Hello,

We sell science kits online to parents and schools. We need a wooden car, driven by a propeller, that a child of eight builds at the table. We expect to sell 20,000 kits a year.

Most of our returns come from joints that are too loose or too tight, and from parts bent in the post. The kit has to pack into a box of 200 x 150 x 40 mm inside. The child should need nothing else but two AA cells, and should finish within an hour.

Built, the car must fit a shelf space 150 mm long, 120 mm wide and 140 mm high, and weigh under 120 g with its cells. It runs on 3 V and takes about 1.4 W. From a standstill it should cross 3 m of smooth indoor floor within 10 s, even when the cells are down to 1.2 V each. Children should be able to see how the circuit is made and broken.

Please use the 130-frame brushed motor that we stock as a spare. It measures 20.1 mm (within 0.05) over its round sides, 15.1 mm over its flats and 25 mm in length, with a plain 2 mm shaft standing out 9 mm. You may choose the winding.

The car will hit skirting boards at 1 m/s. Pushing something back by hand afterwards is fine, but a broken part isn't. It must also bear a hand pressing on the middle of the chassis with 50 N. If it tips onto its side, the blades mustn't strike the floor. EN 71-1 applies.

We know you as a cutter of wooden kits. You can take on a few small tools, but you have nobody to put cars together before packing.

Regards

**Design reasoning**

**What the brief asks in numbers**

The car weighs about 1.04 N. If steel axles turn in bare wood at a friction of 0.4, on 27 mm tyres, the drag is 1.04 × 0.4 × 1/13.5 = 0.03 N. With the tyres' own rolling I take 0.035 N. The propeller must beat that on 2.4 V as well as on 3 V.

Two loads size the structure:

- **Wall at 1 m/s:** 0.5 × 0.106 × 1² = 0.053 J.
- **Hand on the chassis:** 50 N midway along the 92 mm wheelbase gives 50 × 92 / 4 = 1,150 N·mm in the deck. Over the rear axle, it puts 25 N on each wheel.

**Which end pulls**

A rear propeller would be safe from walls. But the car runs away from the child, whose hand catches it from behind and would meet the blades. I put the propeller in front and the switch at the rear, about 100 mm apart. The price is a propeller nose that would reach the wall first, so the deck has a bumper that runs ahead of it.

**Propeller and motor**

The 3.7 V winding on 3 V turns at 10,300 rpm free and gives 0.7 mN·m at best efficiency. With an 80 mm propeller of 40 mm pitch I expect about 7,400 rpm and 0.65 mN·m, which is 0.5 W at the shaft. An ideal disc of that size would pull 0.145 N, and I count on about 60% of it, 0.09 N. A winding that ran the same propeller a quarter faster would need 1.0 mN·m.

| Choice | Alternative | Why it loses |
|---|---|---|
| 80 mm propeller | 100 mm | At equal speed torque grows with the fifth power, to 2.0 mN·m; the car would be 144 mm high |
| | 60 mm | On 2.4 V, even at free speed, it pulls about 0.035 N, no more than the drag |
| 2.5 mm plywood | 1.5 mm | 74 MPa in the deck under the hand; basswood breaks near 60 |
| | 5 mm | The frame grows from 20 to 40 g and the car to 126 g |
| Tabs and slots | Screws | Need a tool and many small parts |
| | Glue | Drying time, and no second try |
| Two motor plates | One plate | 40 N at 51 mm gives 70 MPa, even with a tab as wide as its 28 mm foot |

**Keeping the blades off the floor**

The blades turn just ahead of a plywood ring, 95 mm outside and 84 mm inside. It stands 7.5 mm outside the tips, so a car on its side rests on the ring. The propeller's axis lies 51 mm above the deck, which leaves 9 mm of wood under the ring's opening.

A flat ring on two tabs would rock. Two clips at the deck's front edge stop it tipping forward and a gusset stops it tipping back. A brace ties its peak to the motor pylon.

**A motor meant to slip before the wood breaks**

The motor passes through matching windows in two plates, 12 mm apart from middle to middle. Each window is 19.98 mm across, so a 20.1 mm can springs the slender cheeks apart by 0.12 mm. The flats have 0.1 mm of play on each side and back up that grip against the motor's torque.

I estimate that the motor slides at about 40 N. With a straight front edge, the propeller's nose would stand 1.3 mm ahead of the deck, and sliding would have to take up 40 × 1.3 = 52 N·mm, or 0.052 J, nearly the whole blow at 1 m/s. So a bumper, 24 mm wide, runs 8 mm forward from the deck's edge and meets the wall 6.7 mm ahead of the nose. That also leaves room for a guard in front of the blades. But the bumper sits 52 mm below the propeller's axis, so the nose still meets the wall if the car pitches forward by 7°; the crash test must cover that. If the motor still slides, the child pushes it back into place.

If the cap keeps both plates parallel, each foot tab sees about 20 × 51 / 2 = 510 N·mm, or 49 MPa in its 10 x 2.5 mm section. The cheeks, 6.6 mm wide together, may see as much, which is 74 MPa. Without the cap's help, the tabs see twice as much. So the wood may break before the motor slips, which is why the bumper takes the blow first. Motor and propeller, 19 g together, still run on with 0.5 × 0.019 × 1² = 0.0095 J. That is under a fifth of the blow, but it may load the plates with up to those 40 N, and so does the push that fits the motor. The plates need wider cheeks and tabs, or their windows a lighter grip, and a crash test must show that they bear it. A tie under the deck doubles the depth in which the tabs are held, and a cap joins the plates at the top.

**Axles in bare wood**

The 2 mm axles run in 2.4 mm holes in four plywood holders. Bushes would add four small parts, and the thrust already beats the drag. The hand load bends the rear axle by 25 × 13.65 = 341 N·mm, which is 434 MPa. Soft C45 could yield there, so the rod is hard-drawn, which lifts its yield above 500 MPa. Soft sleeves outboard of the holders leave 0.5 mm of play on each side.

**Joints that fit every sheet**

Plywood varies in thickness, and that makes joints loose or tight. The sheet is sorted into grades within 0.05 mm. Each grade is cut to its own drawing, with slots 0.08 mm narrower than the nominal sheet, so the sheet alone moves the grip between 0.03 and 0.13 mm; the laser's scatter and swelling in damp air come on top. A punching die has one fixed slot width. A laser program can follow the grade, so all 14 wooden pieces of the car are laser-cut, and so is the loose strip that backs up the motor's shaft. The other pieces take three small moulds and a die, and nothing is put together before packing; the laser time for 20,000 kits a year has still to be worked out.

| Pieces | Material | Process | What it asks of the shape |
|---|---|---|---|
| Deck, ring, 2 clips, gusset, 2 motor plates, tie, cap, brace, 4 axle holders, loose backing strip | Plywood, 2.5 mm | Laser | Flat outlines, 0.4 mm lead-ins on tabs and notches |
| 2 axles | Steel C45, nickel plated | Drawn wire, cut and chamfered | Plain rod, no knurl |
| 4 wheels | PP | Injection moulding | Draft, and two slides for the tyre groove |
| Propeller | PP | Injection moulding | Hollow hub, parting that climbs under each blade |
| 4 sleeves | TPE | Injection moulding | 1° draft |
| Tape | Foam | Die-cut | Plain rectangle |

Wheels and propeller have 2.1 mm bores that guide the rod and three small ribs that it flattens. I estimate a push of 40 N. The wheels are pressed on against a table, with the ring hanging over its edge, because it stands 7.5 mm further out than they do.

**Bought parts and wiring**

Bought are the motor, four 21 x 2.5 mm O-rings as tyres, and a two-cell holder with leads and an open knife switch. The family adds the cells. The lever is the link between the cells, so the child sees the circuit close. Two leads loop from the holder, behind the ring and left of the pylon as seen from the front, to the motor's tags, where their bare ends are threaded and twisted.

**Order of assembly**

1. Ring, clips, gusset and motor plates go into the deck.
2. The cap, the tie and then the brace join the plates and the ring.
3. The axle holders go on the deck's side tabs.
4. The battery holder is taped down, the leads are twisted on, and the motor slides in from the rear.
5. The propeller is pressed on while the plywood strip is held against the shaft's rear end. Otherwise the push would slide the motor. The strip is 60 x 8 mm and fits between the motor's tags, which are 12.8 mm apart. They reach 1.4 mm past the shaft's end, so the strip's 2.5 mm keep the hand off them. Two fingers hold it, close above and below the shaft: 20 mm apart, they leave 40 × 20 / 4 = 200 N·mm in it, or 24 MPa. Held by its ends it would see 72 MPa and could break. It is no part of the car, so the model doesn't show it.
6. Axles, sleeves and wheels follow, then the cells.

**Check against the brief**

| Target | Verdict |
|---|---|
| Box 200 x 150 x 40 mm | Met as drawn: two layers of wood (5 mm) under the holder, 23 mm high with its lever laid open; 12 mm is left for the guards. Not shown: that blades, axles and motor tags stay straight in the post; they need an insert and a drop test |
| 150 x 120 x 140 mm built | Met as drawn: 134 x 105 x 124 mm, bumper and leads included |
| Under 120 g | To be weighed with guards and fuse: the estimate of 106 g as drawn leaves them 14 g |
| 3 V, about 1.4 W | To be tested: 3 × 0.46 A = 1.4 W |
| 3 m in 10 s | To be tested: (0.09 − 0.035) / 0.106 = 0.52 m/s², so 3.4 s; about 5 s on 2.4 V, with 0.06 N of thrust. At 120 g, 10 s would take 0.04 + 0.12 × 0.06 = 0.047 N, so guards and fuse may cost 0.013 N |
| Wall at 1 m/s | Not met yet: the bumper keeps the wall off the propeller up to 7° of pitch, but if the motor's own momentum loads the plates with 40 N, their cheeks or tabs may pass basswood's 60 MPa; plates or windows must change, and a crash test must show that they hold |
| 50 N on the chassis | To be tested: deck (27 of 60 MPa) and axle (434 of over 500 MPa) hold, but 5 MPa under the rod may dent the holders' holes, which would then need bushes |
| Blades clear when on its side | Met: 7.5 mm inside the ring's edge |
| Visible circuit | Met: open lever |
| An hour, nothing but cells added | To be tested with children, above all the 40 N presses; the plywood strip for backing up the motor's shaft comes in the kit |
| Joint fit | To be tested across a grade, in dry and damp air |
| EN 71-1 | Not met as drawn: a finger can reach the blades. Nor does anything cut off a stalled motor, which is a matter for EN IEC 62115; to be tested with guards and fuse |

**Weak spots that remain**

- The ring is open and stands behind the blades, so a finger can reach them from the front, over the ring's edge or through it. The tips are blunt, but this is the main question for EN 71-1. Guards in front of, around and behind the blades must keep a child's fingers out; the thrust they cost has to be measured, above all on 2.4 V.
- The motor's tolerance moves the windows' grip between 0.07 and 0.17 mm, so the sliding force varies widely. A tight motor loads the plates' tabs more: about 40 × 0.17 / 0.12 = 57 N, for which cheeks and tabs must be sized.
- After a 3 m run the car may reach 0.52 × 3.4 = 1.8 m/s, and the bumper and the motor plates then take a harder blow than the one reckoned here. The buyer has yet to say whether the car must bear it.
- There is no fuse. A caught propeller draws 1.3 A, or 3.9 W, and must be switched off at once. A child may not do so, so the red lead needs a resettable fuse at the battery holder that carries 0.46 A and trips on a stall. On 2.4 V a stall draws only 1.3 × 2.4 / 3 = 1.04 A, which may be too little; a test with the propeller held, on fresh and on tired cells, must show that the fuse trips or that the motor stays cool enough to touch until the cells are flat.
- The lead loop stands about 10 mm outside the ring on the left and can snag, so the leads must be shortened or tied to the pylon.
- The ribs in the wheels and propeller are flattened once, so they grip less after being pulled off.

The car that you see modelled next still lacks its blade guards and fuse. We can't release the kit for sale until both are in it and tested, the motor plates or their windows are changed and a crash test has shown that the plates hold, and children have pressed the propeller on with the backing strip.

design.py (build123d, millimetres) builds the pieces and their assembly, and ends with product, the parts list, where each made piece names the folder of its shop programs. Its other words: bodies: what moves as one, the first standing still; joins: how the copies of a body hold; joints: a tree, each at 0 in the pose drawn; holds_by: the pair that keeps a setting, or hand, or load; stops: copies that meet at the end of a range; rolls: how it runs on the floor; cables: drawn only; order: each copy with the way it comes from, and how far; show: about six seconds of the product at work; along: threaded on before the wire is fixed; bends: pressed aside as the other moves; yearly: how many are made in a year; spec: the ratings, loads, sizes and flows of such a product; drives: what moves each axis. Part 1 of 2:

FILE: design.py
"""Slot-together plywood car, pulled along by a propeller on a 130 motor and two AA cells.

x runs across the car, y from the deck's front edge, behind its bumper, to the rear, z up from the floor.
"""

from math import asin, atan2, cos, degrees, hypot, pi, radians, sin, sqrt, tan

from build123d import *


# Plywood and its joints
# The sheet is sorted by thickness, and each grade is cut to its own PLY: slots and notches follow it in width and tabs in reach.
# The tabs' width, the motor windows and the axle holes stay the same in every grade.
PLY = 2.5  # three-ply basswood, as sold for models
PLY_GRADE = 0.05  # a grade's sheets lie within this of PLY, either way
GRIP = 0.08  # every slot is drawn this much smaller than the tab that it holds
SLOT = PLY - GRIP
LEAD_IN = 0.4  # on the corners of tabs and the mouths of notches
TAB = 10  # tabs of the ring and the motor plates
SHORT_TAB = 9  # tabs for the axle holders and on the gusset

# Bores of the wheels and the propeller: they guide a plain 2 mm rod, which flattens three ribs with a push of about 40 N
GUIDE_BORE = 2.1
BORE_CHAMFER = 0.3
CRUSH_RIBS = 3
CRUSH_BORE = 1.9  # between the ribs' crests as moulded
CRUSH_RIB_W = 0.3
CRUSH_RIB_L = 3  # from the bore's far end
CRUSH_RIB_RAMP = 1.5

# Running gear
AXLE_D = 2
AXLE_L = 80
AXLE_CHAMFER = 0.3
AXLE_HOLE = 2.4  # the bare plywood is the bearing
FRONT_AXLE_Y = 16.5
WHEELBASE = 92
REAR_AXLE_Y = FRONT_AXLE_Y + WHEELBASE
TYRE_SEAT_D = 22.2  # root of the wheel's groove: it stretches the 21 x 2.5 O-ring by 6%
TYRE_CORD = 2.4  # the tyre is drawn stretched, which thins its cord
AXLE_Z = TYRE_SEAT_D / 2 + TYRE_CORD
WHEEL_D = 24
WHEEL_W = 3.2
WHEEL_WEB = 1.6
WHEEL_RECESS_D = 20
WHEEL_HUB_D = 4.8
WHEEL_HUB_L = 6  # a front wheel, pressed flush with the rod's end, pushes its sleeve into place
WHEEL_POCKET_X = 4.5  # two blind holes in the web, from the inside
WHEEL_POCKET_D = 1.6
WHEEL_POCKET_DEPTH = 0.7
SLEEVE_D = 5
SLEEVE_BORE = 1.8  # soft, so that it grips the rod and still slides under a thumb
SLEEVE_L = 3.5
SLEEVE_EDGE = 0.4
SLEEVE_GAP = 0.5  # at each axle holder, so that an axle floats by 1; the rear sleeves are set by hand
DRAFT = 1

# Axle holder: a rounded triangle, point down
AXLE_DROP = 4.5  # from the middle of the deck to the axle
HOLDER_L = 21
HOLDER_TOP = 4.3  # above the middle of the deck
HOLDER_TIP = 7.3  # below it
HOLDER_R = 2.2

# Deck
DECK_Z = AXLE_Z + AXLE_DROP
DECK_TOP = DECK_Z + PLY / 2
DECK_L = 126
DECK_FRONT_W = 55
DECK_REAR_W = 47
DECK_CORNER_R = 6
DECK_FRONT_END = 32  # the full width ends here
DECK_SHOULDER = (21.5, 48)  # half width and y
DECK_WAIST = (19.3, 85)
DECK_HIP_Y = 97
DECK_TAIL_Y = 116  # the round tail starts here
DECK_BLEND_R = 10
BUMPER_W = 24  # between the front clips
BUMPER_L = 8  # ahead of the deck's front edge, so that it meets a wall before the propeller's nose does
BUMPER_R = 4

# Guard ring, with its clips in front and its gusset behind
PROP_HEIGHT = 51  # above the deck
PROP_Z = DECK_TOP + PROP_HEIGHT
RING_FRONT = 10.5
RING_Y = RING_FRONT + PLY / 2
RING_OD = 95
RING_ID = 84
RING_PEAK = 51.5  # where its two flanks would meet, above the propeller axis
RING_NOTCH = 47.5  # floor of the notch for the brace
RING_TAB_X = 18.5
CLIP_X = 18.3
CLIP_H = 10  # above the deck
CLIP_JAW = 2.6  # below it
CLIP_TOP_L = 5
CLIP_NOSE_H = 1.2
CLIP_NOTCH = 5.2  # depth of its notch in the deck
GUSSET_L = 12.5
GUSSET_H = 9
GUSSET_TOP_L = 3.5
GUSSET_TOE = 1

# Pylon: two motor plates between a cap and a tie
PLATE_FRONT = 26
PLATE_PITCH = 12
PYLON_Y = PLATE_FRONT + (PLY + PLATE_PITCH) / 2
PLATE_H = 62
PLATE_FOOT_W = 28
PLATE_FOOT_H = 3
PLATE_WAIST_W = 18.6
PLATE_WAIST_H = 24.5
PLATE_HEAD_W = 26.6
PLATE_NECK_H = 43.5
PLATE_CORNER_R = 5
WINDOW_GRIP = 0.12  # the two cheeks spring apart by this much on the can; the motor slides in both plates at about 40 N
WINDOW_PLAY = 0.1  # over each of the can's flats
WINDOW_RELIEF = 0.25  # the window's sides fall away from the can toward its corners
CAP_W = 16
CAP_L = 20
CAP_R = 0.5
CAP_TOP = DECK_TOP + PLATE_H + PLY

# Brace: y from the pylon's middle, z from the top of the cap
BRACE_FOOT = 9
BRACE_TAB = 5
BRACE_H = 40
BRACE_NOSE = 2.6  # stands out in front of the ring
BRACE_NOSE_H = 31  # lower end of the nose
BRACE_NOSE_CUT = 1.7
BRACE_BACK = (-7, 29)  # a point on the outer arc
BRACE_BELLY = (-11.5, 21.5)  # a point on the inner arc
BRACE_HEEL_H = 29.5  # where the inner arc meets the ring

# Motor, 130 frame; z along its shaft from the can's front face
MOTOR_FRONT = 19.5
MOTOR_D = 20.1  # bought to within 0.05
MOTOR_FLATS = 15.1
MOTOR_L = 25
CAN_L = 20
CAN_WALL = 0.6
CAN_EDGE = 1.2
BOSS_D = 6.1
BOSS_H = 1.6
LANCE_Z = -3.1
LANCE_W = 2.4
LANCE_L = 1.2
VENT_X = 5  # two slits in the upper flat
VENT_Z = -10
VENT_W = 0.9
VENT_L = 4.4
LUG_W = 3  # a lug of the can on each round side is bent into the end cap
LUG_L = 2
REAR_BOSS_D = 10
SHAFT_D = 2
SHAFT_OUT = 9
SHAFT_BORE = 2.04
BUSH_D = 5
BUSH_L = 1.7
MAGNET_L = 12
MAGNET_W = 11
MAGNET_BORE = 13.4
ARMATURE_D = 12.6
ARMATURE_L = 8
ARMATURE_Z = LANCE_Z - LANCE_L / 2 - MAGNET_L / 2
POLES = 3
POLE_W = 1.8
POLE_SHOE = 1
POLE_GAP = 1.8
COIL_R = (2.2, 4.6)  # inner and outer end on its pole
COIL_BUILD = 1.5
COMMUTATOR_D = 4
COMMUTATOR_Z = (-16.5, -23.6)
COMMUTATOR_GAP = (0.8, 0.3)  # twice the depth, and the width, between two segments
COMMUTATOR_FLANGE = (6, 1.2)  # diameter and length
COLLAR_D = 3.4
COLLAR_L = 2
END_FLOAT = 0.2
END_CAP_WALL = 1.2
END_CAP_SPIGOT = 1
TERMINAL_X = 6.6
TERMINAL_W = 2
TERMINAL_T = 0.4
TERMINAL_OUT = 3
TERMINAL_EYE = 1
BRUSH_T = 0.15
BRUSH_W = 1.8
BRUSH_Z = -21.5
BRUSH_PRESS = 0.3  # the commutator bends each leaf outward by this much

# Propeller; z forward from the hub's rear rim. Seen from the front it turns anticlockwise and blows rearward.
PROP_Y = 11.2
PROP_D = 80
PROP_ANGLE = 68
BLADES = 3
HUB_D = 17.6
HUB_L = 6.8
NOSE_H = 5.7
HUB_WALL = 1.4
HUB_DRAFT = 1
STEM_D = 4
STEM_OUT = 5.3  # behind the rim
STEM_BORE_L = PROP_Y + STEM_OUT - (MOTOR_FRONT - SHAFT_OUT)  # the shaft stops on a shoulder
STEM_CORE_D = 1.3
STEM_CORE_L = 13
RIB_T = 0.9
RIB_Z = 1
BLADE_FRONT = 2 / 3  # share of the thickness in front of the chord
BLADE_BACK = BLADE_FRONT - 1
PROP_PITCH = 40  # the blades lie on a helix, from 28 degrees at the root to 9 at the tip
TWIST_FROM_R = 12  # inside this radius the angle grows no more
BLADE = [  # radius, leading edge (across, forward), trailing edge across, thickness
    (6, (4.4, 6.3), -5.4, 1.6),
    (16.5, (3.9, 6.1), -6, 1.3),
    (27, (3.1, 5.5), -5.4, 1.1),
    (37.4, (2.3, 4.7), -3.6, 0.9),
]
BLADE_TIP = [BLADE[-1], (39.1, (1.7, 4.5), -2.7, 0.85), (PROP_D / 2, (0.5, 4.3), -1.2, 0.8)]
ROOT_PAD = 0.05  # behind each blade the hub's wall leans the other way, for the mould's core

# Battery holder for two IEC LR6 (AA) cells; origin in the middle of its underside
TAPE_W = 12
TAPE_L = 50
TAPE_T = 2
TAPE_R = 0.5
TRAY_Y = 83
TRAY_Z = DECK_TOP + TAPE_T
TRAY_L = 58
TRAY_H = 14.7
TRAY_END = 1.3
TRAY_WALL = 1
TRAY_SIDE_H = 8.8
TRAY_CHINE = (3.2, 2.2)  # chamfer along the bottom edges, across and up
TRAY_CORNER_R = 4
TRAY_RIDGE_H = 3
TRAY_HOLES = 5
TRAY_HOLE_D = 2.6
TRAY_HOLE_PITCH = 8
TRAY_SLOT_L = 4.2  # the rearmost hole is a slot
TRAY_INSIDE = TRAY_L / 2 - TRAY_END
BAY_X = 7.4
BAY_R = 7.3
TRAY_W = 2 * (BAY_X + BAY_R + TRAY_WALL)
CELL_D = 14.3  # the user fits the two cells that the car runs on
CELL_L = 50.3
CELL_NUB_D = 5.1
CELL_NUB_L = 1.2
CELL_EDGE = 0.5
CELL_Z = TRAY_WALL + BAY_R
LIP_L = 13
LIP_PITCH = 26
LIP_Y = -1
LIP_ANGLE = 45  # how far each lip curls over its cell
LIP_R = 1.5
STRIP = 0.5  # lever, tags, spring wire and the pads behind them
RIVET_D = 2
RIVET_HEAD_D = 3.6
RIVET_HEAD_H = 0.5
RIVET_BORE = 1.2
PAD_D = 5
PLUS_DEPTH = 2 * STRIP + RIVET_HEAD_H  # from the end wall to the cell's plus pole
SPRING_R = (4, 2.4)  # base and tip
SPRING_TURNS = 3
SPRING_FITTED = 2 * TRAY_INSIDE - CELL_L - PLUS_DEPTH - STRIP  # 9 long when free
EYE_R = (RIVET_D + STRIP) / 2
LEAD_D = 1.3
LEAD_Z = 3.3  # each lead lies on its own tag's tail, straight under the rivet
LEAD_X = 2.7  # and runs in its insulation to its own slot in the front wall
LEAD_SLOT = (3.4, 1.4)
LEAD_BEND_R = 4
TAG_TAIL_W = 1.5
BARRIER_T = 1  # rib on the front wall between plus and minus
BARRIER_OUT = 2
BARRIER_H = 12
RED_LOOP = [  # points and directions of each lead's free loop, left of the pylon
    ([-6, 46.2, 23.4], [-1, 0, -0.25]),
    ([-34, 47, 21], [-1, 0, 0.15]),
    ([-57, 46, 40], [0, 0, 1]),
    ([-45, 46, 61], [1, 0, 0.7]),
    ([-16, 51, 70], [1, 0.1, 0.1]),
]
BLACK_LOOP = [
    ([-6, 44.3, 23.2], [-1, 0, -0.25]),
    ([-30, 44, 20.6], [-1, 0, 0.1]),
    ([-48.5, 44, 38], [0, 0, 1]),
    ([-34, 45, 61], [1, 0.1, 0.7]),
    ([-3, 54, 67], [1, 0.1, 0.2]),
]

# Knife switch in the holder's rear wall; angles from +x, seen from the front
LEVER_L = 30
LEVER_W = 5.4
LEVER_TIP_R = 2.3
LEVER_HOLE = 2.1
LEVER_RIB = (9.5, 24.5)
LEVER_RIB_W = 2.6
LEVER_RIB_H = 0.5
LEVER_ANGLE = 47
LEVER_SHUT = 150
LEVER_OPEN = degrees(  # it comes to lie on the side wall
    atan2(TRAY_SIDE_H - CELL_Z, BAY_R) + asin(LEVER_W / 2 / hypot(TRAY_SIDE_H - CELL_Z, BAY_R))
)
STOP_X = (1.5, 3)  # rib on which the shut lever lies
STOP_H = CELL_Z - (BAY_X - STOP_X[1]) * tan(radians(LEVER_SHUT)) + LEVER_W / 2 / cos(radians(LEVER_SHUT))
CONTACT_H = 12.5
CONTACT_FOOT = 4.6
CONTACT_EYE = 240  # degrees round the rivet
CONTACT_RUN = 4.8  # flat on the wall, under the spring
CONTACT_LEAD_IN = 1.6
CONTACT_PRESS = 0.4  # the lever bends the wire forward by this much

UP = (Align.CENTER, Align.CENTER, Align.MIN)
DOWN = (Align.CENTER, Align.CENTER, Align.MAX)


def tab(width, length):
    """A tab that stands on the x axis and points to +y, with a lead-in on both corners."""
    with BuildSketch() as sketch:
        Rectangle(width, length, align=(Align.CENTER, Align.MIN))
        chamfer(sketch.vertices().group_by(Axis.Y)[-1], LEAD_IN)
    return sketch.sketch


def notch(depth):
    """The cut for a halving joint: its floor lies on the x axis and its flared mouth opens to +y."""
    half = SLOT / 2
    side = [(half, 0), (half, depth - LEAD_IN), (half + LEAD_IN, depth), (half + LEAD_IN, depth + PLY)]
    with BuildSketch() as sketch:
        Polygon(*side, *[(-x, y) for x, y in reversed(side)], align=None)
    return sketch.sketch


def motor_section(inset=0):
    """The flat-sided section of the 130 motor frame."""
    with BuildSketch() as sketch:
        Circle(MOTOR_D / 2 - inset)
        Rectangle(MOTOR_D + 1, MOTOR_FLATS - 2 * inset, mode=Mode.INTERSECT)
    return sketch.sketch


def motor_window():
    """For the 130 motor frame: it touches only the middle of each round side, where the plate's cheeks are slender."""
    side, top = (MOTOR_D - WINDOW_GRIP) / 2, MOTOR_FLATS / 2 + WINDOW_PLAY
    corner = sqrt((MOTOR_D / 2 + WINDOW_RELIEF) ** 2 - top**2)
    with BuildSketch() as sketch:
        with BuildLine():
            for way in (-1, 1):
                ThreePointArc((way * corner, -top), (way * side, 0), (way * corner, top))
                Line((-corner, way * top), (corner, way * top))
        make_face()
    return sketch.sketch


def crush_ribs():
    """The ribs of a guide bore, from its far end at z = 0 to a ramp that faces its mouth."""
    crest, root = CRUSH_BORE / 2, GUIDE_BORE / 2 + BORE_CHAMFER
    with BuildPart() as blades:
        with PolarLocations(GUIDE_BORE / 2, CRUSH_RIBS, start_angle=180 / CRUSH_RIBS):
            Box(GUIDE_BORE / 2, CRUSH_RIB_W, CRUSH_RIB_L + CRUSH_RIB_RAMP, align=UP)
    with BuildPart() as ribs:
        with BuildSketch(Plane.XZ):
            Polygon((crest, 0), (root, 0), (root, CRUSH_RIB_L + CRUSH_RIB_RAMP), (crest, CRUSH_RIB_L), align=None)
        revolve(axis=Axis.Z)
        add(blades.part, mode=Mode.INTERSECT)
    return ribs.part


def make_deck():
    front, rear = DECK_FRONT_W / 2, DECK_REAR_W / 2
    with BuildPart() as deck:
        with BuildSketch() as plan:
            with BuildLine():
                side = Polyline((0, 0), (front, 0), (front, DECK_FRONT_END), DECK_SHOULDER, DECK_WAIST, (rear, DECK_HIP_Y), (rear, DECK_TAIL_Y))
                mirror(side, Plane.YZ)
                ThreePointArc((rear, DECK_TAIL_Y), (0, DECK_L), (-rear, DECK_TAIL_Y))
            make_face()
            fillet(plan.vertices().filter_by_position(Axis.Y, DECK_FRONT_END, DECK_HIP_Y), DECK_BLEND_R)
            fillet([v for v in plan.vertices() if abs(v.X) > 1 and (v.Y < 1 or v.Y > DECK_HIP_Y + DECK_BLEND_R)], DECK_CORNER_R)
            RectangleRounded(BUMPER_W, 2 * BUMPER_L, BUMPER_R)  # the bumper; its rear half lies within the deck
            for way in (-1, 1):  # tabs for the axle holders
                with Locations(Location((way * front, FRONT_AXLE_Y), -90 * way), Location((way * rear, REAR_AXLE_Y), -90 * way)):
                    add(tab(SHORT_TAB, PLY))
            with Locations((-CLIP_X, CLIP_NOTCH), (CLIP_X, CLIP_NOTCH)):
                add(notch(CLIP_NOTCH), rotation=180, mode=Mode.SUBTRACT)
            with Locations((-RING_TAB_X, RING_Y), (RING_TAB_X, RING_Y), (0, PYLON_Y - PLATE_PITCH / 2), (0, PYLON_Y + PLATE_PITCH / 2)):
                Rectangle(TAB - GRIP, SLOT, mode=Mode.SUBTRACT)
            with Locations((0, RING_FRONT + PLY + GUSSET_L / 2)):
                Rectangle(SLOT, SHORT_TAB - GRIP, mode=Mode.SUBTRACT)
        extrude(amount=PLY / 2, both=True)
    return deck.part


def make_guard_ring():
    radius = RING_OD / 2
    flank_z = radius**2 / RING_PEAK  # the peak's flanks leave the circle on a tangent
    flank_x = sqrt(radius**2 - flank_z**2)
    with BuildPart() as ring:
        with BuildSketch():
            Circle(radius)
            Polygon((flank_x, flank_z), (0, RING_PEAK), (-flank_x, flank_z), (0, 0), align=None)
            Rectangle(DECK_FRONT_W, PROP_HEIGHT, align=(Align.CENTER, Align.MAX))
            Circle(RING_ID / 2, mode=Mode.SUBTRACT)
            with Locations((-RING_TAB_X, -PROP_HEIGHT), (RING_TAB_X, -PROP_HEIGHT)):
                add(tab(TAB, PLY), rotation=180)
            with Locations((0, RING_NOTCH)):
                add(notch(RING_PEAK - RING_NOTCH - PLY / 4), mode=Mode.SUBTRACT)
        extrude(amount=PLY / 2, both=True)
    return ring.part


def make_front_clip():
    """x from the deck's front edge, y from the middle of the deck."""
    top, bottom = PLY / 2 + CLIP_H, -PLY / 2 - CLIP_JAW
    with BuildPart() as clip:
        with BuildSketch():
            Polygon((0, bottom), (RING_FRONT, bottom), (RING_FRONT, top), (RING_FRONT - CLIP_TOP_L, top), (0, PLY / 2 + CLIP_NOSE_H), align=None)
            with Locations((CLIP_NOTCH, 0)):
                add(notch(RING_FRONT - CLIP_NOTCH), rotation=-90, mode=Mode.SUBTRACT)
        extrude(amount=PLY / 2, both=True)
    return clip.part


def make_ring_gusset():
    """x from the ring's rear face, y from the top of the deck."""
    with BuildPart() as gusset:
        with BuildSketch():
            Polygon((0, 0), (GUSSET_L, 0), (GUSSET_L, GUSSET_TOE), (GUSSET_TOP_L, GUSSET_H), (0, GUSSET_H), align=None)
            with Locations((GUSSET_L / 2, 0)):
                add(tab(SHORT_TAB, PLY), rotation=180)
        extrude(amount=PLY / 2, both=True)
    return gusset.part


def make_motor_plate():
    foot, head = PLATE_FOOT_W / 2, PLATE_HEAD_W / 2
    with BuildPart() as plate:
        with BuildSketch():
            with BuildLine():
                Polyline((0, 0), (foot, 0), (foot, PLATE_FOOT_H))
                ThreePointArc((foot, PLATE_FOOT_H), (PLATE_WAIST_W / 2, PLATE_WAIST_H), (head, PLATE_NECK_H))
                FilletPolyline((head, PLATE_NECK_H), (head, PLATE_H), (0, PLATE_H), radius=PLATE_CORNER_R)
                mirror(about=Plane.YZ)
            make_face()
            add(tab(TAB, 2 * PLY), rotation=180)  # through the deck and the tie
            with Locations((0, PLATE_H)):
                add(tab(TAB, PLY))
            with Locations((0, PROP_HEIGHT)):
                add(motor_window(), mode=Mode.SUBTRACT)
        extrude(amount=PLY / 2, both=True)
    return plate.part


def make_pylon_tie():
    with BuildPart() as tie:  # holds the motor plates' long tabs under the deck
        with BuildSketch():
            RectangleRounded(CAP_W, CAP_L, CAP_R)
            with GridLocations(0, PLATE_PITCH, 1, 2):
                Rectangle(TAB - GRIP, SLOT, mode=Mode.SUBTRACT)
        extrude(amount=PLY / 2, both=True)
    return tie.part


def make_pylon_cap():
    with BuildPart() as cap:
        add(make_pylon_tie())
        Box(SLOT, BRACE_TAB - GRIP, PLY, mode=Mode.SUBTRACT)
    return cap.part


def make_brace():
    """x from the middle of the pylon, y from the top of the cap."""
    ring = RING_Y - PYLON_Y
    nose, heel = ring - PLY / 2 - BRACE_NOSE, ring + PLY / 2 + LEAD_IN
    floor = PROP_Z + RING_NOTCH - CAP_TOP
    with BuildPart() as brace:
        with BuildSketch():
            with BuildLine():
                Line((-BRACE_FOOT / 2, 0), (BRACE_FOOT / 2, 0))
                ThreePointArc((BRACE_FOOT / 2, 0), BRACE_BACK, (nose + LEAD_IN, BRACE_H))
                Polyline(
                    (nose + LEAD_IN, BRACE_H),
                    (nose, BRACE_NOSE_H + BRACE_NOSE_CUT),
                    (nose + BRACE_NOSE_CUT, BRACE_NOSE_H),
                    (ring - SLOT / 2, BRACE_NOSE_H),
                    (ring - SLOT / 2, floor),  # halving slot for the ring
                    (ring + SLOT / 2, floor),
                    (ring + SLOT / 2, BRACE_HEEL_H + LEAD_IN),
                    (heel, BRACE_HEEL_H),
                )
                ThreePointArc((heel, BRACE_HEEL_H), BRACE_BELLY, (-BRACE_FOOT / 2, 0))
            make_face()
            add(tab(BRACE_TAB, PLY), rotation=180)
        extrude(amount=PLY / 2, both=True)
    return brace.part


def make_axle_holder():
    """Origin in the middle of the slot for the deck's tab."""
    x, top, tip = HOLDER_L / 2 - HOLDER_R, HOLDER_TOP - HOLDER_R, HOLDER_R - HOLDER_TIP
    with BuildPart() as holder:
        with BuildSketch():
            Polygon((0, tip), (x, top), (-x, top), align=None)
            offset(amount=HOLDER_R)
            Rectangle(SHORT_TAB - GRIP, SLOT, mode=Mode.SUBTRACT)
            with Locations((0, -AXLE_DROP)):
                Circle(AXLE_HOLE / 2, mode=Mode.SUBTRACT)
        extrude(amount=PLY / 2, both=True)
    return holder.part


def make_axle():
    with BuildPart() as axle:
        Cylinder(AXLE_D / 2, AXLE_L)
        chamfer(axle.edges().filter_by(GeomType.CIRCLE), AXLE_CHAMFER)
    return axle.part


def make_sleeve():
    """z from the face that is turned to the axle holder."""
    with BuildPart() as sleeve:
        with BuildSketch():
            Circle(SLEEVE_D / 2)
        extrude(amount=SLEEVE_L, taper=DRAFT)
        fillet(sleeve.edges().sort_by(Axis.Z)[-1], SLEEVE_EDGE)
        Hole(SLEEVE_BORE / 2)
        chamfer(sleeve.edges().filter_by(GeomType.CIRCLE).sort_by(SortBy.RADIUS)[:2], BORE_CHAMFER)
    return sleeve.part


def make_wheel():
    """z inward from the flat outer face. Laid on that face, it takes the axle until the rod's end meets the table."""
    ribs = crush_ribs()
    with BuildPart() as wheel:
        Cylinder(WHEEL_D / 2, WHEEL_W, align=UP)
        with BuildSketch(Plane.XY.offset(WHEEL_W)):
            Circle(WHEEL_RECESS_D / 2)
        extrude(amount=WHEEL_WEB - WHEEL_W, taper=3 * DRAFT, mode=Mode.SUBTRACT)
        with BuildSketch(Plane.XY.offset(WHEEL_WEB)):
            Circle(WHEEL_HUB_D / 2)
        extrude(amount=WHEEL_HUB_L - WHEEL_WEB, taper=2 * DRAFT)
        fillet(wheel.edges().filter_by_position(Axis.Z, WHEEL_WEB, WHEEL_WEB), WHEEL_WEB / 2)
        with Locations((0, 0, WHEEL_W / 2)):  # groove for the tyre
            Torus((TYRE_SEAT_D + TYRE_CORD) / 2, TYRE_CORD / 2, mode=Mode.SUBTRACT)
        with BuildSketch(Plane.XY.offset(WHEEL_WEB)):
            with PolarLocations(WHEEL_POCKET_X, 2):
                Circle(WHEEL_POCKET_D / 2)
        extrude(amount=-WHEEL_POCKET_DEPTH, taper=3 * DRAFT, mode=Mode.SUBTRACT)
        Hole(GUIDE_BORE / 2)
        chamfer(wheel.edges().group_by(Axis.Z)[-1].sort_by(SortBy.RADIUS)[0], BORE_CHAMFER)
        add(ribs)
    return wheel.part


def make_tyre():
    with BuildPart() as tyre:
        Torus((TYRE_SEAT_D + TYRE_CORD) / 2, TYRE_CORD / 2)
    return tyre.part


def on_helix(radius, leading, trailing, thickness):
    """A blade row whose trailing edge lies as far behind the leading one as the pitch asks."""
    across, forward = leading
    drop = (across - trailing) * PROP_PITCH / (2 * pi * max(radius, TWIST_FROM_R))
    return radius, leading, (trailing, forward - drop), thickness


def blade_side(leading, trailing, thickness, share):
    """Control points of a blade section's front or back, which carries that share of its thickness."""
    lead, trail, rise = Vector(leading), Vector(trailing), Vector(0, share * thickness)
    return lead, lead + rise * 1.4, (lead + trail) / 2 + rise * 0.8, trail + rise * 1.4, trail


def blade_section(row):
    """A cambered section with round edges; its front and its back each run from one edge of the blade to the other."""
    radius, *shape = on_helix(*row)
    front, back = blade_side(*shape, BLADE_FRONT), blade_side(*shape, BLADE_BACK)
    return Plane.YZ.offset(radius) * Face(Wire([Edge.make_bezier(*front), Edge.make_bezier(*reversed(back))]))


def blade_body():
    """One blade along x, and its round tip."""
    span, tip = [blade_section(row) for row in BLADE], [blade_section(row) for row in BLADE_TIP]
    with BuildPart() as blade:
        loft(span)
        loft(tip)
    return blade.part


def hub_body(inset=0):
    """The hub's drum and round nose, or with an inset the room inside them."""
    rim = HUB_D / 2 - inset
    shoulder = rim - HUB_L * tan(radians(HUB_DRAFT))
    with BuildPart() as hub:
        with BuildSketch(Plane.XZ):
            with Locations((0, HUB_L)):
                Ellipse(shoulder, NOSE_H - inset)
                Rectangle(HUB_D, HUB_D, align=Align.MIN, mode=Mode.INTERSECT)
            Polygon((0, 0), (rim, 0), (shoulder, HUB_L), (0, HUB_L), align=None)
        revolve(axis=Axis.Z)
    return hub.part


def padded_hub():
    """The hub's outside, with a pad behind each blade."""
    _, (lead_y, lead_z), (trail_y, trail_z), _ = on_helix(*BLADE[0])
    hub_alone, inset = hub_body(), 6 * ROOT_PAD
    with BuildPart() as pad:
        with BuildSketch(Plane.YZ):
            Polygon((trail_y + inset, 0), (lead_y - inset, 0), (lead_y - inset, lead_z - inset / 2), (trail_y + inset, trail_z + inset), align=None)
        extrude(amount=HUB_D)
        Cone(HUB_D / 2 + ROOT_PAD, HUB_D / 2 + ROOT_PAD + HUB_L * tan(radians(HUB_DRAFT)), HUB_L, align=UP, mode=Mode.INTERSECT)
    with BuildPart() as hub:
        add(hub_alone)
        with PolarLocations(0, BLADES):
            add(pad.part)
    return hub.part


def spider_body():
    """The stem for the motor shaft, and its three ribs inside the hub."""
    within_wall, ribs = hub_body(HUB_WALL / 2), crush_ribs()
    with BuildPart() as spider:
        with BuildSketch(Plane.XY.offset(RIB_Z)):
            with PolarLocations(HUB_D / 4, BLADES):
                Rectangle(HUB_D / 2, RIB_T)
        extrude(amount=HUB_L + NOSE_H, taper=-HUB_DRAFT)
        add(within_wall, mode=Mode.INTERSECT)
        with BuildSketch(Plane.XY.offset(-STEM_OUT)):
            Circle(STEM_D / 2)
        extrude(amount=STEM_OUT + HUB_L + NOSE_H - HUB_WALL / 2, taper=-HUB_DRAFT)
        with Locations((0, 0, -STEM_OUT)):
            Cylinder(GUIDE_BORE / 2, STEM_BORE_L, align=UP, mode=Mode.SUBTRACT)
            Cone(STEM_CORE_D / 2 + STEM_CORE_L * tan(radians(HUB_DRAFT)), STEM_CORE_D / 2, STEM_CORE_L, align=UP, mode=Mode.SUBTRACT)
        chamfer(spider.edges().group_by(Axis.Z)[0].sort_by(SortBy.RADIUS)[0], BORE_CHAMFER)
        with Locations(Location((0, 0, STEM_BORE_L - STEM_OUT), (180, 0, 0))):
            add(ribs)
    return spider.part


def make_propeller():
    blade, outside, room, spider = blade_body(), padded_hub(), hub_body(HUB_WALL), spider_body()
    with BuildPart() as propeller:
        add(outside)
        with PolarLocations(0, BLADES):
            add(blade)
        add(room, mode=Mode.SUBTRACT)
        add(spider)
    return propeller.part


def make_tape():
    with BuildPart() as tape:
        with BuildSketch():
            RectangleRounded(TAPE_W, TAPE_L, TAPE_R)
        extrude(amount=TAPE_T)
    return tape.part


# The motor is bought as one unit. The wires from its coils to the commutator are left out


def can_lugs():
    """The can's two lugs, each with its tip bent inward."""
    with BuildPart() as lugs:
        for width, length in ((CAN_WALL, LUG_L), (2 * CAN_WALL, CAN_WALL)):
            with BuildSketch(Plane.XY.offset(-CAN_L - LUG_L)):
                add(motor_section())
                add(motor_section(width), mode=Mode.SUBTRACT)
                Rectangle(2 * MOTOR_D, LUG_W, mode=Mode.INTERSECT)
            extrude(amount=length)
    return lugs.part


def make_motor_can():
    lugs = can_lugs()
    with BuildPart() as can:
        extrude(motor_section(), -CAN_L)
        fillet(can.faces().sort_by(Axis.Z)[-1].edges(), CAN_EDGE)
        Cylinder(BOSS_D / 2, BOSS_H, align=UP)
        with BuildSketch(Plane.XY.offset(-CAN_WALL)):
            add(motor_section(CAN_WALL))
        extrude(amount=-CAN_L, mode=Mode.SUBTRACT)
        with Locations((0, 0, -CAN_WALL)):
            Cylinder(BUSH_D / 2, BUSH_L, align=UP, mode=Mode.SUBTRACT)
        Hole(COLLAR_D / 2)
        with Locations((0, 0, LANCE_Z)):  # a lance in each round side stops the magnet
            with PolarLocations(MOTOR_D / 2 - CAN_WALL, 2):
                Box(2 * CAN_WALL, LANCE_W + 2 * CAN_WALL, LANCE_L)
            with PolarLocations(MOTOR_D / 2, 2):
                Box(2 * CAN_WALL, LANCE_W, LANCE_L, mode=Mode.SUBTRACT)
        with BuildSketch(Plane.XY.offset(BOSS_H)):
            add(motor_section())
        extrude(amount=-MOTOR_L, mode=Mode.INTERSECT)
        with BuildSketch(Plane.XZ):
            with Locations((-VENT_X, VENT_Z), (VENT_X, VENT_Z)):
                SlotOverall(VENT_L, VENT_W, rotation=90)
        extrude(amount=-MOTOR_FLATS, mode=Mode.SUBTRACT)
        add(lugs)
    return can.part


def make_motor_bush():
    with BuildPart() as bush:
        with Locations((0, 0, -CAN_WALL)):
            Cylinder(BUSH_D / 2, BUSH_L, align=UP)
        Hole(SHAFT_BORE / 2)
    return bush.part


def make_motor_magnet():
    with BuildPart() as magnet:
        with BuildSketch(Plane.XY.offset(ARMATURE_Z)):
            Circle(MOTOR_D / 2 - CAN_WALL)
            Circle(MAGNET_BORE / 2, mode=Mode.SUBTRACT)
            Rectangle(MOTOR_D, MAGNET_W, align=(Align.MIN, Align.CENTER), mode=Mode.INTERSECT)
        extrude(amount=MAGNET_L / 2, both=True)
    return magnet.part


def make_motor_end_cap():
    lugs = can_lugs()
    with BuildPart() as cap:
        with BuildSketch(Plane.XY.offset(-CAN_L)):
            add(motor_section())
        extrude(amount=CAN_L - MOTOR_L)
        fillet(cap.faces().sort_by(Axis.Z)[0].edges(), CAN_WALL)
        with BuildSketch(Plane.XY.offset(-CAN_L)):
            add(motor_section(CAN_WALL))
        extrude(amount=END_CAP_SPIGOT)
        with BuildSketch(Plane.XY.offset(END_CAP_WALL - MOTOR_L)):
            add(motor_section(CAN_WALL + END_CAP_WALL))
        extrude(amount=MOTOR_L, mode=Mode.SUBTRACT)
        add(lugs, mode=Mode.SUBTRACT)
        with Locations((0, 0, -MOTOR_L)):
            Cylinder(REAR_BOSS_D / 2, BOSS_H, align=DOWN)
            with PolarLocations(TERMINAL_X, 2):
                Box(TERMINAL_T, TERMINAL_W, 4 * END_CAP_WALL, mode=Mode.SUBTRACT)
            Hole(SHAFT_BORE / 2)  # the rear bearing goes right through, so that the shaft's end can be backed up
    return cap.part


def make_motor_brush():
    """A terminal tag through the end cap, and its leaf that presses on the commutator, drawn free."""
    tip = -MOTOR_L - TERMINAL_OUT
    leaf = COMMUTATOR_D / 2 + BRUSH_T / 2 - BRUSH_PRESS
    with BuildPart() as brush:
        with BuildSketch(Plane.YZ.offset(TERMINAL_X)):
            with Locations((0, tip)):
                Rectangle(TERMINAL_W, BRUSH_Z + BRUSH_W / 2 - tip, align=(Align.CENTER, Align.MIN))
            with Locations((0, tip + TERMINAL_W / 2)):
                Circle(TERMINAL_EYE / 2, mode=Mode.SUBTRACT)
        extrude(amount=TERMINAL_T / 2, both=True)
        with BuildSketch(Plane.XY.offset(BRUSH_Z)):
            with BuildLine():
                FilletPolyline((TERMINAL_X, 0), (TERMINAL_X, leaf), (-COMMUTATOR_D / 2, leaf), radius=TERMINAL_W / 4)
            trace(line_width=BRUSH_T)
        extrude(amount=BRUSH_W / 2, both=True)
    return brush.part


def make_motor_shaft():
    with BuildPart() as shaft:
        with Locations((0, 0, SHAFT_OUT)):
            Cylinder(SHAFT_D / 2, SHAFT_OUT + MOTOR_L + BOSS_H, align=DOWN)
        chamfer(shaft.edges().filter_by(GeomType.CIRCLE), AXLE_CHAMFER)
        with Locations((0, 0, -CAN_WALL - END_FLOAT)):  # this collar takes the propeller's pull to the bush
            Cylinder(COLLAR_D / 2, COLLAR_L, align=DOWN)
    return shaft.part


def make_motor_armature():
    """The stack of three-pole laminations."""
    with BuildPart() as armature:
        with BuildSketch(Plane.XY.offset(ARMATURE_Z)):
            Circle(ARMATURE_D / 2)
            Circle(ARMATURE_D / 2 - POLE_SHOE, mode=Mode.SUBTRACT)
            with PolarLocations(ARMATURE_D / 2, POLES, start_angle=180 / POLES):
                Rectangle(4 * POLE_SHOE, POLE_GAP, mode=Mode.SUBTRACT)
            with PolarLocations(0, POLES):
                Rectangle((ARMATURE_D - POLE_SHOE) / 2, POLE_W, align=(Align.MIN, Align.CENTER))
            Circle(POLE_W)
            Circle(SHAFT_D / 2, mode=Mode.SUBTRACT)
        extrude(amount=ARMATURE_L / 2, both=True)
    return armature.part


def make_motor_winding():
    with BuildPart() as winding:
        with BuildSketch(Plane.YZ.offset(COIL_R[0])):
            with Locations((0, ARMATURE_Z)):
                RectangleRounded(POLE_W + 2 * COIL_BUILD, ARMATURE_L + 2 * COIL_BUILD, COIL_BUILD)
                Rectangle(POLE_W, ARMATURE_L, mode=Mode.SUBTRACT)
        extrude(amount=COIL_R[1] - COIL_R[0])
    return winding.part


def make_motor_commutator():
    front, rear = COMMUTATOR_Z
    with BuildPart() as commutator:
        with BuildSketch(Plane.XY.offset(front)):
            Circle(COMMUTATOR_D / 2)
            with PolarLocations(COMMUTATOR_D / 2, POLES):
                Rectangle(*COMMUTATOR_GAP, mode=Mode.SUBTRACT)
        extrude(amount=rear - front)
        with Locations((0, 0, front)):
            Cylinder(COMMUTATOR_FLANGE[0] / 2, COMMUTATOR_FLANGE[1], align=DOWN)
            Hole(SHAFT_D / 2)
    return commutator.part


# The battery holder with its knife switch is bought as one unit.
# Its metal parts have their origin on a rivet's axis, on the end wall's inner face, with z into the tray.


def make_holder_tray():
    half, (chine_x, chine_z) = TRAY_W / 2, TRAY_CHINE
    outer_r = BAY_R + TRAY_WALL
    with BuildPart() as lip:
        with BuildSketch(Plane.XZ):
            with Locations((BAY_X, TRAY_SIDE_H)):
                Circle(outer_r)
                Circle(BAY_R, mode=Mode.SUBTRACT)
                Polygon((0, 0), (half, 0), (half, half * tan(radians(LIP_ANGLE))), align=None, mode=Mode.INTERSECT)
        extrude(amount=LIP_L / 2, both=True)
        fillet(lip.edges().filter_by(GeomType.LINE).group_by(Axis.Z)[-2], LIP_R)
    with BuildPart() as tray:
        with BuildSketch(Plane.XZ) as end:
            Polygon((half - chine_x, 0), (half, chine_z), (half, TRAY_H), (-half, TRAY_H), (-half, chine_z), (chine_x - half, 0), align=None)
            fillet(end.vertices().group_by(Axis.Y)[-1], TRAY_CORNER_R)
        extrude(amount=TRAY_L / 2, both=True)
        with BuildSketch(Plane.XZ):  # two round bays with a low ridge between them
            with Locations((-BAY_X, CELL_Z), (BAY_X, CELL_Z)):
                Circle(BAY_R)
            with Locations((0, TRAY_RIDGE_H)):
                Rectangle(2 * BAY_X, TRAY_H, align=(Align.CENTER, Align.MIN))
            with Locations((0, CELL_Z)):
                Rectangle(TRAY_W - 2 * TRAY_WALL, TRAY_H, align=(Align.CENTER, Align.MIN))
            with Locations((0, TRAY_SIDE_H)):
                Rectangle(TRAY_W + 1, TRAY_H, align=(Align.CENTER, Align.MIN))
        extrude(amount=TRAY_INSIDE, both=True, mode=Mode.SUBTRACT)
        with Locations((0, LIP_Y - LIP_PITCH / 2), (0, LIP_Y + LIP_PITCH / 2)):
            with PolarLocations(0, 2):
                add(lip.part)
        with GridLocations(0, TRAY_HOLE_PITCH, 1, TRAY_HOLES):
            Hole(TRAY_HOLE_D / 2)
        with BuildSketch():
            with Locations((0, TRAY_HOLE_PITCH * (TRAY_HOLES - 1) / 2)):
                SlotOverall(TRAY_SLOT_L, TRAY_HOLE_D, rotation=90)
        extrude(amount=TRAY_H, mode=Mode.SUBTRACT)
        with Locations((0, -TRAY_INSIDE, TRAY_RIDGE_H)):
            Box(BARRIER_T, BARRIER_OUT, BARRIER_H - TRAY_RIDGE_H, align=(Align.CENTER, Align.MIN, Align.MIN))
        with Locations(Location((BAY_X, TRAY_INSIDE, CELL_Z), (90, 0, 0)), Location((-BAY_X, -TRAY_INSIDE, CELL_Z), (-90, 0, 0))):
            Cylinder(PAD_D / 2, STRIP, align=UP)  # pads behind the plus contacts
        with Locations((STOP_X[0], TRAY_INSIDE, STOP_H)):
            Box(STOP_X[1] - STOP_X[0], 2 * STRIP, STOP_H - TRAY_WALL, align=(Align.MIN, Align.MAX, Align.MAX))
        with BuildSketch(Plane.XZ):
            with Locations((-BAY_X, CELL_Z), (BAY_X, CELL_Z)):
                Circle(RIVET_D / 2)
        extrude(amount=TRAY_L, both=True, mode=Mode.SUBTRACT)
        with BuildSketch(Plane.XZ.offset(TRAY_INSIDE)):
            with Locations((-LEAD_X, LEAD_Z), (LEAD_X, LEAD_Z)):
                SlotOverall(*LEAD_SLOT)
        extrude(amount=TRAY_END, mode=Mode.SUBTRACT)
    return tray.part


def make_holder_rivet():
    with BuildPart() as rivet:
        with Locations((0, 0, 2 * STRIP)):
            Cylinder(RIVET_HEAD_D / 2, RIVET_HEAD_H, align=UP)
            Cylinder(RIVET_D / 2, 2 * STRIP + TRAY_END, align=DOWN)
        with Locations((0, 0, -TRAY_END)):  # rolled over outside the wall
            Cylinder(RIVET_HEAD_D / 2, RIVET_HEAD_H, align=DOWN)
        fillet(rivet.edges().group_by(Axis.Z)[0] + rivet.edges().group_by(Axis.Z)[-1], RIVET_HEAD_H / 2)
        Hole(RIVET_BORE / 2)
    return rivet.part


def make_holder_tag():
    """Lies under a front rivet, with its tail along x to the lead."""
    reach = CELL_Z - LEAD_Z
    with BuildPart() as tag:
        with BuildSketch():
            Circle(PAD_D / 2)
            SlotCenterPoint((reach / 2, 0), (reach, 0), TAG_TAIL_W)
            Circle(RIVET_D / 2, mode=Mode.SUBTRACT)
        extrude(amount=STRIP)
    return tag.part


def make_holder_spring():
    """An eye under the rivet's head, a flat turn outward, and a cone, drawn as the cell presses it."""
    base, tip = SPRING_R
    low, high = STRIP / 2, SPRING_FITTED - STRIP / 2
    steps = 12
    stages = [(0.5, EYE_R, EYE_R, low, low), (1, EYE_R, base, low, low), (SPRING_TURNS - 0.5, base, tip, low, high), (0.5, tip, tip, high, high)]
    rows = [(r0 + (r1 - r0) * k / (turns * steps), z0 + (z1 - z0) * k / (turns * steps)) for turns, r0, r1, z0, z1 in stages for k in range(round(turns * steps))]
    with BuildPart() as spring:
        with BuildLine():
            coil = Spline(*[(r * cos(radians(360 * k / steps)), r * sin(radians(360 * k / steps)), z) for k, (r, z) in enumerate(rows)])
        with BuildSketch(Plane(coil @ 0, z_dir=coil % 0)):
            Circle(STRIP / 2)
        sweep(path=coil, is_frenet=True)
    return spring.part


def make_switch_contact():
    """A spring wire from the left rear rivet to an upright finger, behind which the lever wedges."""
    low, finger = STRIP / 2, 2.5 * STRIP - CONTACT_PRESS
    foot, top = CONTACT_FOOT - CELL_Z, CONTACT_H - CELL_Z
    with BuildPart() as contact:
        with BuildLine() as path:
            eye = CenterArc((0, 0, low), EYE_R, 0, CONTACT_EYE)
            FilletPolyline(
                eye @ 1,
                eye @ 1 + (eye % 1) * CONTACT_RUN,
                (BAY_X, foot, finger),
                (BAY_X, top - CONTACT_LEAD_IN, finger),
                (BAY_X, top, finger + CONTACT_LEAD_IN / 2),
                radius=1.5 * STRIP,
            )
        with BuildSketch(Plane(eye @ 0, z_dir=eye % 0)):
            Circle(STRIP / 2)
        sweep(path=path.wire())
    return contact.part


def make_switch_lever():
    start, end = LEVER_RIB
    rib_r = (LEVER_RIB_W**2 / 4 + LEVER_RIB_H**2) / (2 * LEVER_RIB_H)
    with BuildPart() as rib:  # a shallow bead with round ends
        with BuildSketch(Plane.XY.offset(STRIP + LEVER_RIB_H - rib_r)):
            with Locations(((start + end) / 2, 0)):
                SlotCenterToCenter(end - start - LEVER_RIB_W, 2 * rib_r)
            split(bisect_by=Plane.XZ)
        revolve(axis=Axis((0, 0, STRIP + LEVER_RIB_H - rib_r), (1, 0, 0)))
    with BuildPart() as lever:
        with BuildSketch() as blade:
            Rectangle(LEVER_L, LEVER_W, align=(Align.MIN, Align.CENTER))
            fillet(blade.vertices().group_by(Axis.X)[-1], LEVER_TIP_R)
            Circle(LEVER_W / 2)
            Circle(LEVER_HOLE / 2, mode=Mode.SUBTRACT)
        extrude(amount=STRIP)
        add(rib.part)
        split(bisect_by=Plane.XY)
        with Locations((0, 0, -STRIP)):
            add(rib.part, mode=Mode.SUBTRACT)
    return lever.part


def make_cell():
    """IEC LR6, z from the minus pole."""
    with BuildPart() as cell:
        Cylinder(CELL_D / 2, CELL_L - CELL_NUB_L, align=UP)
        fillet(cell.edges().filter_by(GeomType.CIRCLE), CELL_EDGE)
        Cylinder(CELL_NUB_D / 2, CELL_L, align=UP)
    return cell.part

# Places
ACROSS = (90, 0, 0)  # upright across the car, or pointing forward
ALONG = (90, 90, 0)  # upright along the car
REARWARD = (-90, 0, 0)
SIDES = (-1, 1)
AXLES = [(FRONT_AXLE_Y, DECK_FRONT_W / 2), (REAR_AXLE_Y, DECK_REAR_W / 2)]  # y, and the deck's half width there
MOTOR_AT = Location((0, MOTOR_FRONT, PROP_Z), ACROSS)
BAY_Z = TRAY_Z + CELL_Z
FRONT_LEFT, FRONT_RIGHT = (Location((side * BAY_X, TRAY_Y - TRAY_INSIDE, BAY_Z), REARWARD) for side in SIDES)
REAR_LEFT, REAR_RIGHT = (Location((side * BAY_X, TRAY_Y + TRAY_INSIDE, BAY_Z), ACROSS) for side in SIDES)

if __name__ == "__main__":
    clip, plate, holder = make_front_clip(), make_motor_plate(), make_axle_holder()
    axle, sleeve, wheel, tyre = make_axle(), make_sleeve(), make_wheel(), make_tyre()
    magnet, brush, winding = make_motor_magnet(), make_motor_brush(), make_motor_winding()
    rivet, tag, spring, cell = make_holder_rivet(), make_holder_tag(), make_holder_spring(), make_cell()
    assembly = Compound(children=[
        Location((0, 0, DECK_Z)) * make_deck(),  # Deck-1
        Location((0, RING_Y, PROP_Z), ACROSS) * make_guard_ring(),  # Guard ring-1
        *[Location((side * CLIP_X, 0, DECK_Z), ALONG) * clip for side in SIDES],  # Front clip
        Location((0, RING_FRONT + PLY, DECK_TOP), ALONG) * make_ring_gusset(),  # Ring gusset-1
        *[Location((0, PYLON_Y + side * PLATE_PITCH / 2, DECK_TOP), ACROSS) * plate for side in SIDES],  # Motor plate
        Location((0, PYLON_Y, DECK_Z - PLY)) * make_pylon_tie(),  # Pylon tie-1
        Location((0, PYLON_Y, CAP_TOP - PLY / 2)) * make_pylon_cap(),  # Pylon cap-1
        Location((0, PYLON_Y, CAP_TOP), ALONG) * make_brace(),  # Brace-1
        *[Location((side * (half + PLY / 2), y, DECK_Z), ALONG) * holder for y, half in AXLES for side in SIDES],  # Axle holder
        *[Location((0, y, AXLE_Z), (0, 90, 0)) * axle for y, half in AXLES],  # Axle
        *[Location((side * (half + PLY + SLEEVE_GAP), y, AXLE_Z), (0, 90 * side, 0)) * sleeve for y, half in AXLES for side in SIDES],  # Sleeve
        *[Location((side * AXLE_L / 2, y, AXLE_Z), (0, -90 * side, 0)) * wheel for y, half in AXLES for side in SIDES],  # Wheel
        *[Location((side * (AXLE_L - WHEEL_W) / 2, y, AXLE_Z), (0, 90, 0)) * tyre for y, half in AXLES for side in SIDES],  # Tyre
        Location((0, PROP_Y, PROP_Z), (90, 0, PROP_ANGLE)) * make_propeller(),  # Propeller-1
        MOTOR_AT * make_motor_can(),  # Motor can-1
        MOTOR_AT * make_motor_bush(),  # Motor bush-1
        *[MOTOR_AT * Rot(0, 0, turn) * magnet for turn in (0, 180)],  # Motor magnet
        MOTOR_AT * make_motor_end_cap(),  # Motor end cap-1
        *[MOTOR_AT * Rot(0, 0, turn) * brush for turn in (0, 180)],  # Motor brush
        MOTOR_AT * make_motor_shaft(),  # Motor shaft-1
        MOTOR_AT * make_motor_armature(),  # Motor armature-1
        *[MOTOR_AT * Rot(0, 0, 360 * k / POLES) * winding for k in range(POLES)],  # Motor winding
        MOTOR_AT * make_motor_commutator(),  # Motor commutator-1
        Location((0, TRAY_Y, DECK_TOP)) * make_tape(),  # Tape-1
        Location((0, TRAY_Y, TRAY_Z)) * make_holder_tray(),  # Holder tray-1
        *[place * rivet for place in (FRONT_LEFT, FRONT_RIGHT, REAR_LEFT, REAR_RIGHT)],  # Holder rivet
        FRONT_LEFT * Location((0, 0, STRIP), 90) * tag,  # Holder tag-1
        FRONT_RIGHT * Rot(0, 0, 90) * tag,  # Holder tag-2
        *[place * Pos(0, 0, STRIP) * spring for place in (FRONT_RIGHT, REAR_LEFT)],  # Holder spring
        REAR_LEFT * make_switch_contact(),  # Switch contact-1
        REAR_RIGHT * Location((0, 0, STRIP), LEVER_ANGLE) * make_switch_lever(),  # Switch lever-1
        *[place * Pos(0, 0, STRIP + SPRING_FITTED) * cell for place in (REAR_LEFT, FRONT_RIGHT)],  # Cell
    ])


def copies(name, *numbers):
    return [f"{name}-{n}" for n in numbers]


def wood(folder):
    return {"folder": folder, "material": "plywood", "finish": "birch plywood"}


def motor_part(material, finish, grams, **more):
    return {"bought": "brushed DC toy motor, 130 frame with flush end cap, 3.7 V 1.8 W, 13000 rpm", "material": material, "finish": finish, "grams": grams, **more}


def holder_part(material, finish, grams, **more):
    return {"bought": "battery holder 2 x AA with knife switch, 58 x 31.4 x 14.7, leads, 3 V", "material": material, "finish": finish, "grams": grams, **more}


def axle_steps(n):
    """Thread an axle, then push on its sleeves and its wheels with their tyres."""
    left, right = 2 * n - 1, 2 * n
    steps = [{"put": [f"Axle-{n}"], "from": [1, 0, 0], "travel": AXLE_L}]
    for k, side in ((left, -1), (right, 1)):
        steps += [
            {"put": [f"Sleeve-{k}"], "from": [side, 0, 0], "travel": 20},
            {"group": f"wheel {k}", "steps": [{"put": [f"Wheel-{k}"]}, {"put": [f"Tyre-{k}"], "from": [side, 0, 0], "travel": 8}]},
            {"put": [f"@wheel {k}"], "from": [side, 0, 0], "travel": 12},
        ]
    return steps


def lead(finish, side, seat, loop):
    """From a tag that lies `seat` off the front wall, along that wall and aslant through its slot, round a free loop and up to a motor terminal."""
    wall, z = TRAY_Y - TRAY_INSIDE, TRAY_Z + LEAD_Z
    across, along = LEAD_BEND_R * (1 - cos(pi / 4)), LEAD_BEND_R * sin(pi / 4)
    inner, outer = LEAD_X + TRAY_END / 2, LEAD_X - TRAY_END / 2
    off_wall = seat + STRIP + LEAD_D / 2
    way = [
        ([side * (BAY_X + TAG_TAIL_W / 3), wall + off_wall, z], [-side, 0, 0]),
        ([side * (inner + off_wall * along / across), wall + off_wall, z], [-side, 0, 0]),
        ([side * inner, wall, z], [-side, -1, 0]),
        ([side * outer, wall - TRAY_END, z], [-side, -1, 0]),
        ([side * (outer - across), wall - TRAY_END - along, z], [0, -1, 0]),
        *loop,
        ([side * TERMINAL_X, MOTOR_FRONT + MOTOR_L + TERMINAL_OUT - TERMINAL_W / 2, PROP_Z], [0.3, -1, 0]),
    ]
    return {"d": LEAD_D, "finish": finish, "through": [["frame", *point] for point in way]}


ROTOR = ["Motor shaft-1", "Motor armature-1", *copies("Motor winding", 1, 2, 3), "Motor commutator-1"]
STATOR = ["Motor can-1", "Motor bush-1", *copies("Motor magnet", 1, 2), "Motor end cap-1", *copies("Motor brush", 1, 2)]
BATTERY_HOLDER = ["Holder tray-1", *copies("Holder rivet", 1, 2, 3, 4), *copies("Holder tag", 1, 2), *copies("Holder spring", 1, 2), "Switch contact-1", "Switch lever-1"]

product = {
    "name": "Wooden propeller car kit",
    "yearly": 20000,
    "pieces": {
        "Deck": wood("deck"),
        "Guard ring": wood("guard_ring"),
        "Front clip": wood("front_clip"),
        "Ring gusset": wood("ring_gusset"),
        "Motor plate": wood("motor_plate"),
        "Pylon tie": wood("pylon_tie"),
        "Pylon cap": wood("pylon_cap"),
        "Brace": wood("brace"),
        "Axle holder": wood("axle_holder"),
        "Axle": {"folder": "axle", "material": "steel C45", "finish": "nickel"},  # hard-drawn, so that a hand on the deck doesn't bend it
        "Sleeve": {"folder": "sleeve", "material": "TPE", "finish": "#f47a12 plastic"},
        "Wheel": {"folder": "wheel", "material": "PP", "finish": "#f2f0f0 plastic"},
        "Propeller": {"folder": "propeller", "material": "PP", "finish": "#d0121a plastic"},
        "Tape": {"folder": "tape", "material": "foam", "finish": "white foam"},  # polyethylene foam with adhesive on both faces
        "Tyre": {"bought": "ORING 21x2.5", "material": "rubber NBR", "finish": "black rubber"},
        "Cell": {"bought": "CELL AA", "finish": "black plastic", "grams": 23},  # alkaline; a steel can with a printed wrapper
        "Motor can": motor_part("steel", "zinc steel", 5.9),
        "Motor bush": motor_part("sintered bronze", "bronze", 0.2),
        "Motor magnet": motor_part("ferrite", "dark grey paint", 1.9),
        "Motor end cap": motor_part("PA6", "#e6dfc4 plastic", 0.9),
        "Motor brush": motor_part("phosphor bronze", "bronze", 0.06, flexible=True),
        "Motor shaft": motor_part("steel", "steel", 0.95),
        "Motor armature": motor_part("electrical steel", "steel", 3.2),
        "Motor winding": motor_part("enamelled copper", "copper", 0.5),
        "Motor commutator": motor_part("copper", "copper", 0.3),  # three copper segments on a nylon core
        "Holder tray": holder_part("ABS", "black plastic", 5.5),
        "Holder rivet": holder_part("brass", "nickel", 0.1),
        "Holder tag": holder_part("brass", "nickel", 0.1),
        "Holder spring": holder_part("spring steel", "nickel", 0.15, flexible=True),
        "Switch contact": holder_part("spring steel", "nickel", 0.03, flexible=True),
        "Switch lever": holder_part("steel", "nickel", 0.65),
    },
    "bodies": {
        "frame": ["Deck-1"],
        "rotor": ["Propeller-1", *ROTOR],
        "front wheels": ["Axle-1", *copies("Sleeve", 1, 2), *copies("Wheel", 1, 2), *copies("Tyre", 1, 2)],
        "rear wheels": ["Axle-2", *copies("Sleeve", 3, 4), *copies("Wheel", 3, 4), *copies("Tyre", 3, 4)],
        "lever": ["Switch lever-1"],
    },
    "joins": [
        *[[part, "Deck-1", "press"] for part in ("Guard ring-1", "Ring gusset-1", *copies("Front clip", 1, 2), *copies("Axle holder", 1, 2, 3, 4))],
        *[[plate, part, "press"] for plate in copies("Motor plate", 1, 2) for part in ("Deck-1", "Pylon tie-1", "Pylon cap-1", "Motor can-1")],
        ["Brace-1", "Pylon cap-1", "press"],
        ["Brace-1", "Guard ring-1", "press"],
        *[[f"{part}-{k}", f"Axle-{(k + 1) // 2}", "press"] for part in ("Sleeve", "Wheel") for k in (1, 2, 3, 4)],
        *[[f"Tyre-{k}", f"Wheel-{k}", "press"] for k in (1, 2, 3, 4)],  # stretched over the flange into the groove
        ["Propeller-1", "Motor shaft-1", "press"],
        ["Tape-1", "Deck-1", "glue"],  # the tape sticks by its own adhesive, to deck and tray
        ["Holder tray-1", "Tape-1", "glue"],
        *[[cell, "Holder tray-1", "snap"] for cell in copies("Cell", 1, 2)],
    ],
    "joints": [
        {"name": "propeller", "type": "hinge", "on": "frame", "moves": "rotor", "at": [0, MOTOR_FRONT, PROP_Z], "axis": [0, -1, 0]},
        {"name": "front axle", "type": "hinge", "on": "frame", "moves": "front wheels", "at": [0, FRONT_AXLE_Y, AXLE_Z], "axis": [1, 0, 0]},
        {"name": "rear axle", "type": "hinge", "on": "frame", "moves": "rear wheels", "at": [0, REAR_AXLE_Y, AXLE_Z], "axis": [1, 0, 0]},
        {"name": "switch", "type": "hinge", "on": "frame", "moves": "lever", "at": [BAY_X, TRAY_Y + TRAY_INSIDE - STRIP, BAY_Z], "axis": [0, -1, 0],
         "range": [LEVER_OPEN - LEVER_ANGLE, LEVER_SHUT - LEVER_ANGLE], "holds_by": ["Holder rivet-4", "Switch lever-1"]},
    ],
    "stops": [{"joint": "switch", "at": angle - LEVER_ANGLE, "between": ["Switch lever-1", "Holder tray-1"]} for angle in (LEVER_OPEN, LEVER_SHUT)],
    "bends": [["Switch contact-1", "Switch lever-1"]],
    # Direct drive, by the 3.7 V winding run on 3 V. Standing still it settles near 7400 rpm and 0.65 mN m,
    # and pulls with 0.09 N against 0.035 N of drag. Speed is without load, in degrees a second, and peak is the stall, both at 3 V.
    # A toy motor has no rated torque: this one is that of best efficiency
    "drives": [{"joint": "propeller", "by": ["Motor can-1", "Motor shaft-1"], "rated": 0.0007, "peak": 0.0029, "speed": 10300 * 6, "brake": False}],
    "rolls": {"along": [0, -1, 0], "wheels": [["front axle", "Tyre-1"], ["rear axle", "Tyre-3"]]},
    # One rail: 3 V from two AA cells in series, 0.46 A running and 1.3 A stalled, on leads of 0.2 mm2 that bear 3 A.
    # Left cell's plus, rivet, tag, red lead, motor, black lead, tag, spring, right cell's minus.
    # The knife switch is the series link and the stop: right cell's plus, pivot rivet, lever, contact wire, spring, left cell's minus.
    # The holder's tags hang straight down, 10 apart at the nearest, with a rib between them; each lead leaves by its own slot.
    # There is no driver, brake, encoder, sensor, board, plug or fuse: only the cells' and the motor's resistance limit a stall.
    # Each lead's bare end is threaded through a motor tag and twisted; it is drawn as ending at the tag's eye
    "cables": [lead("#c01828 plastic", -1, STRIP, RED_LOOP), lead("black plastic", 1, 0, BLACK_LOOP)],
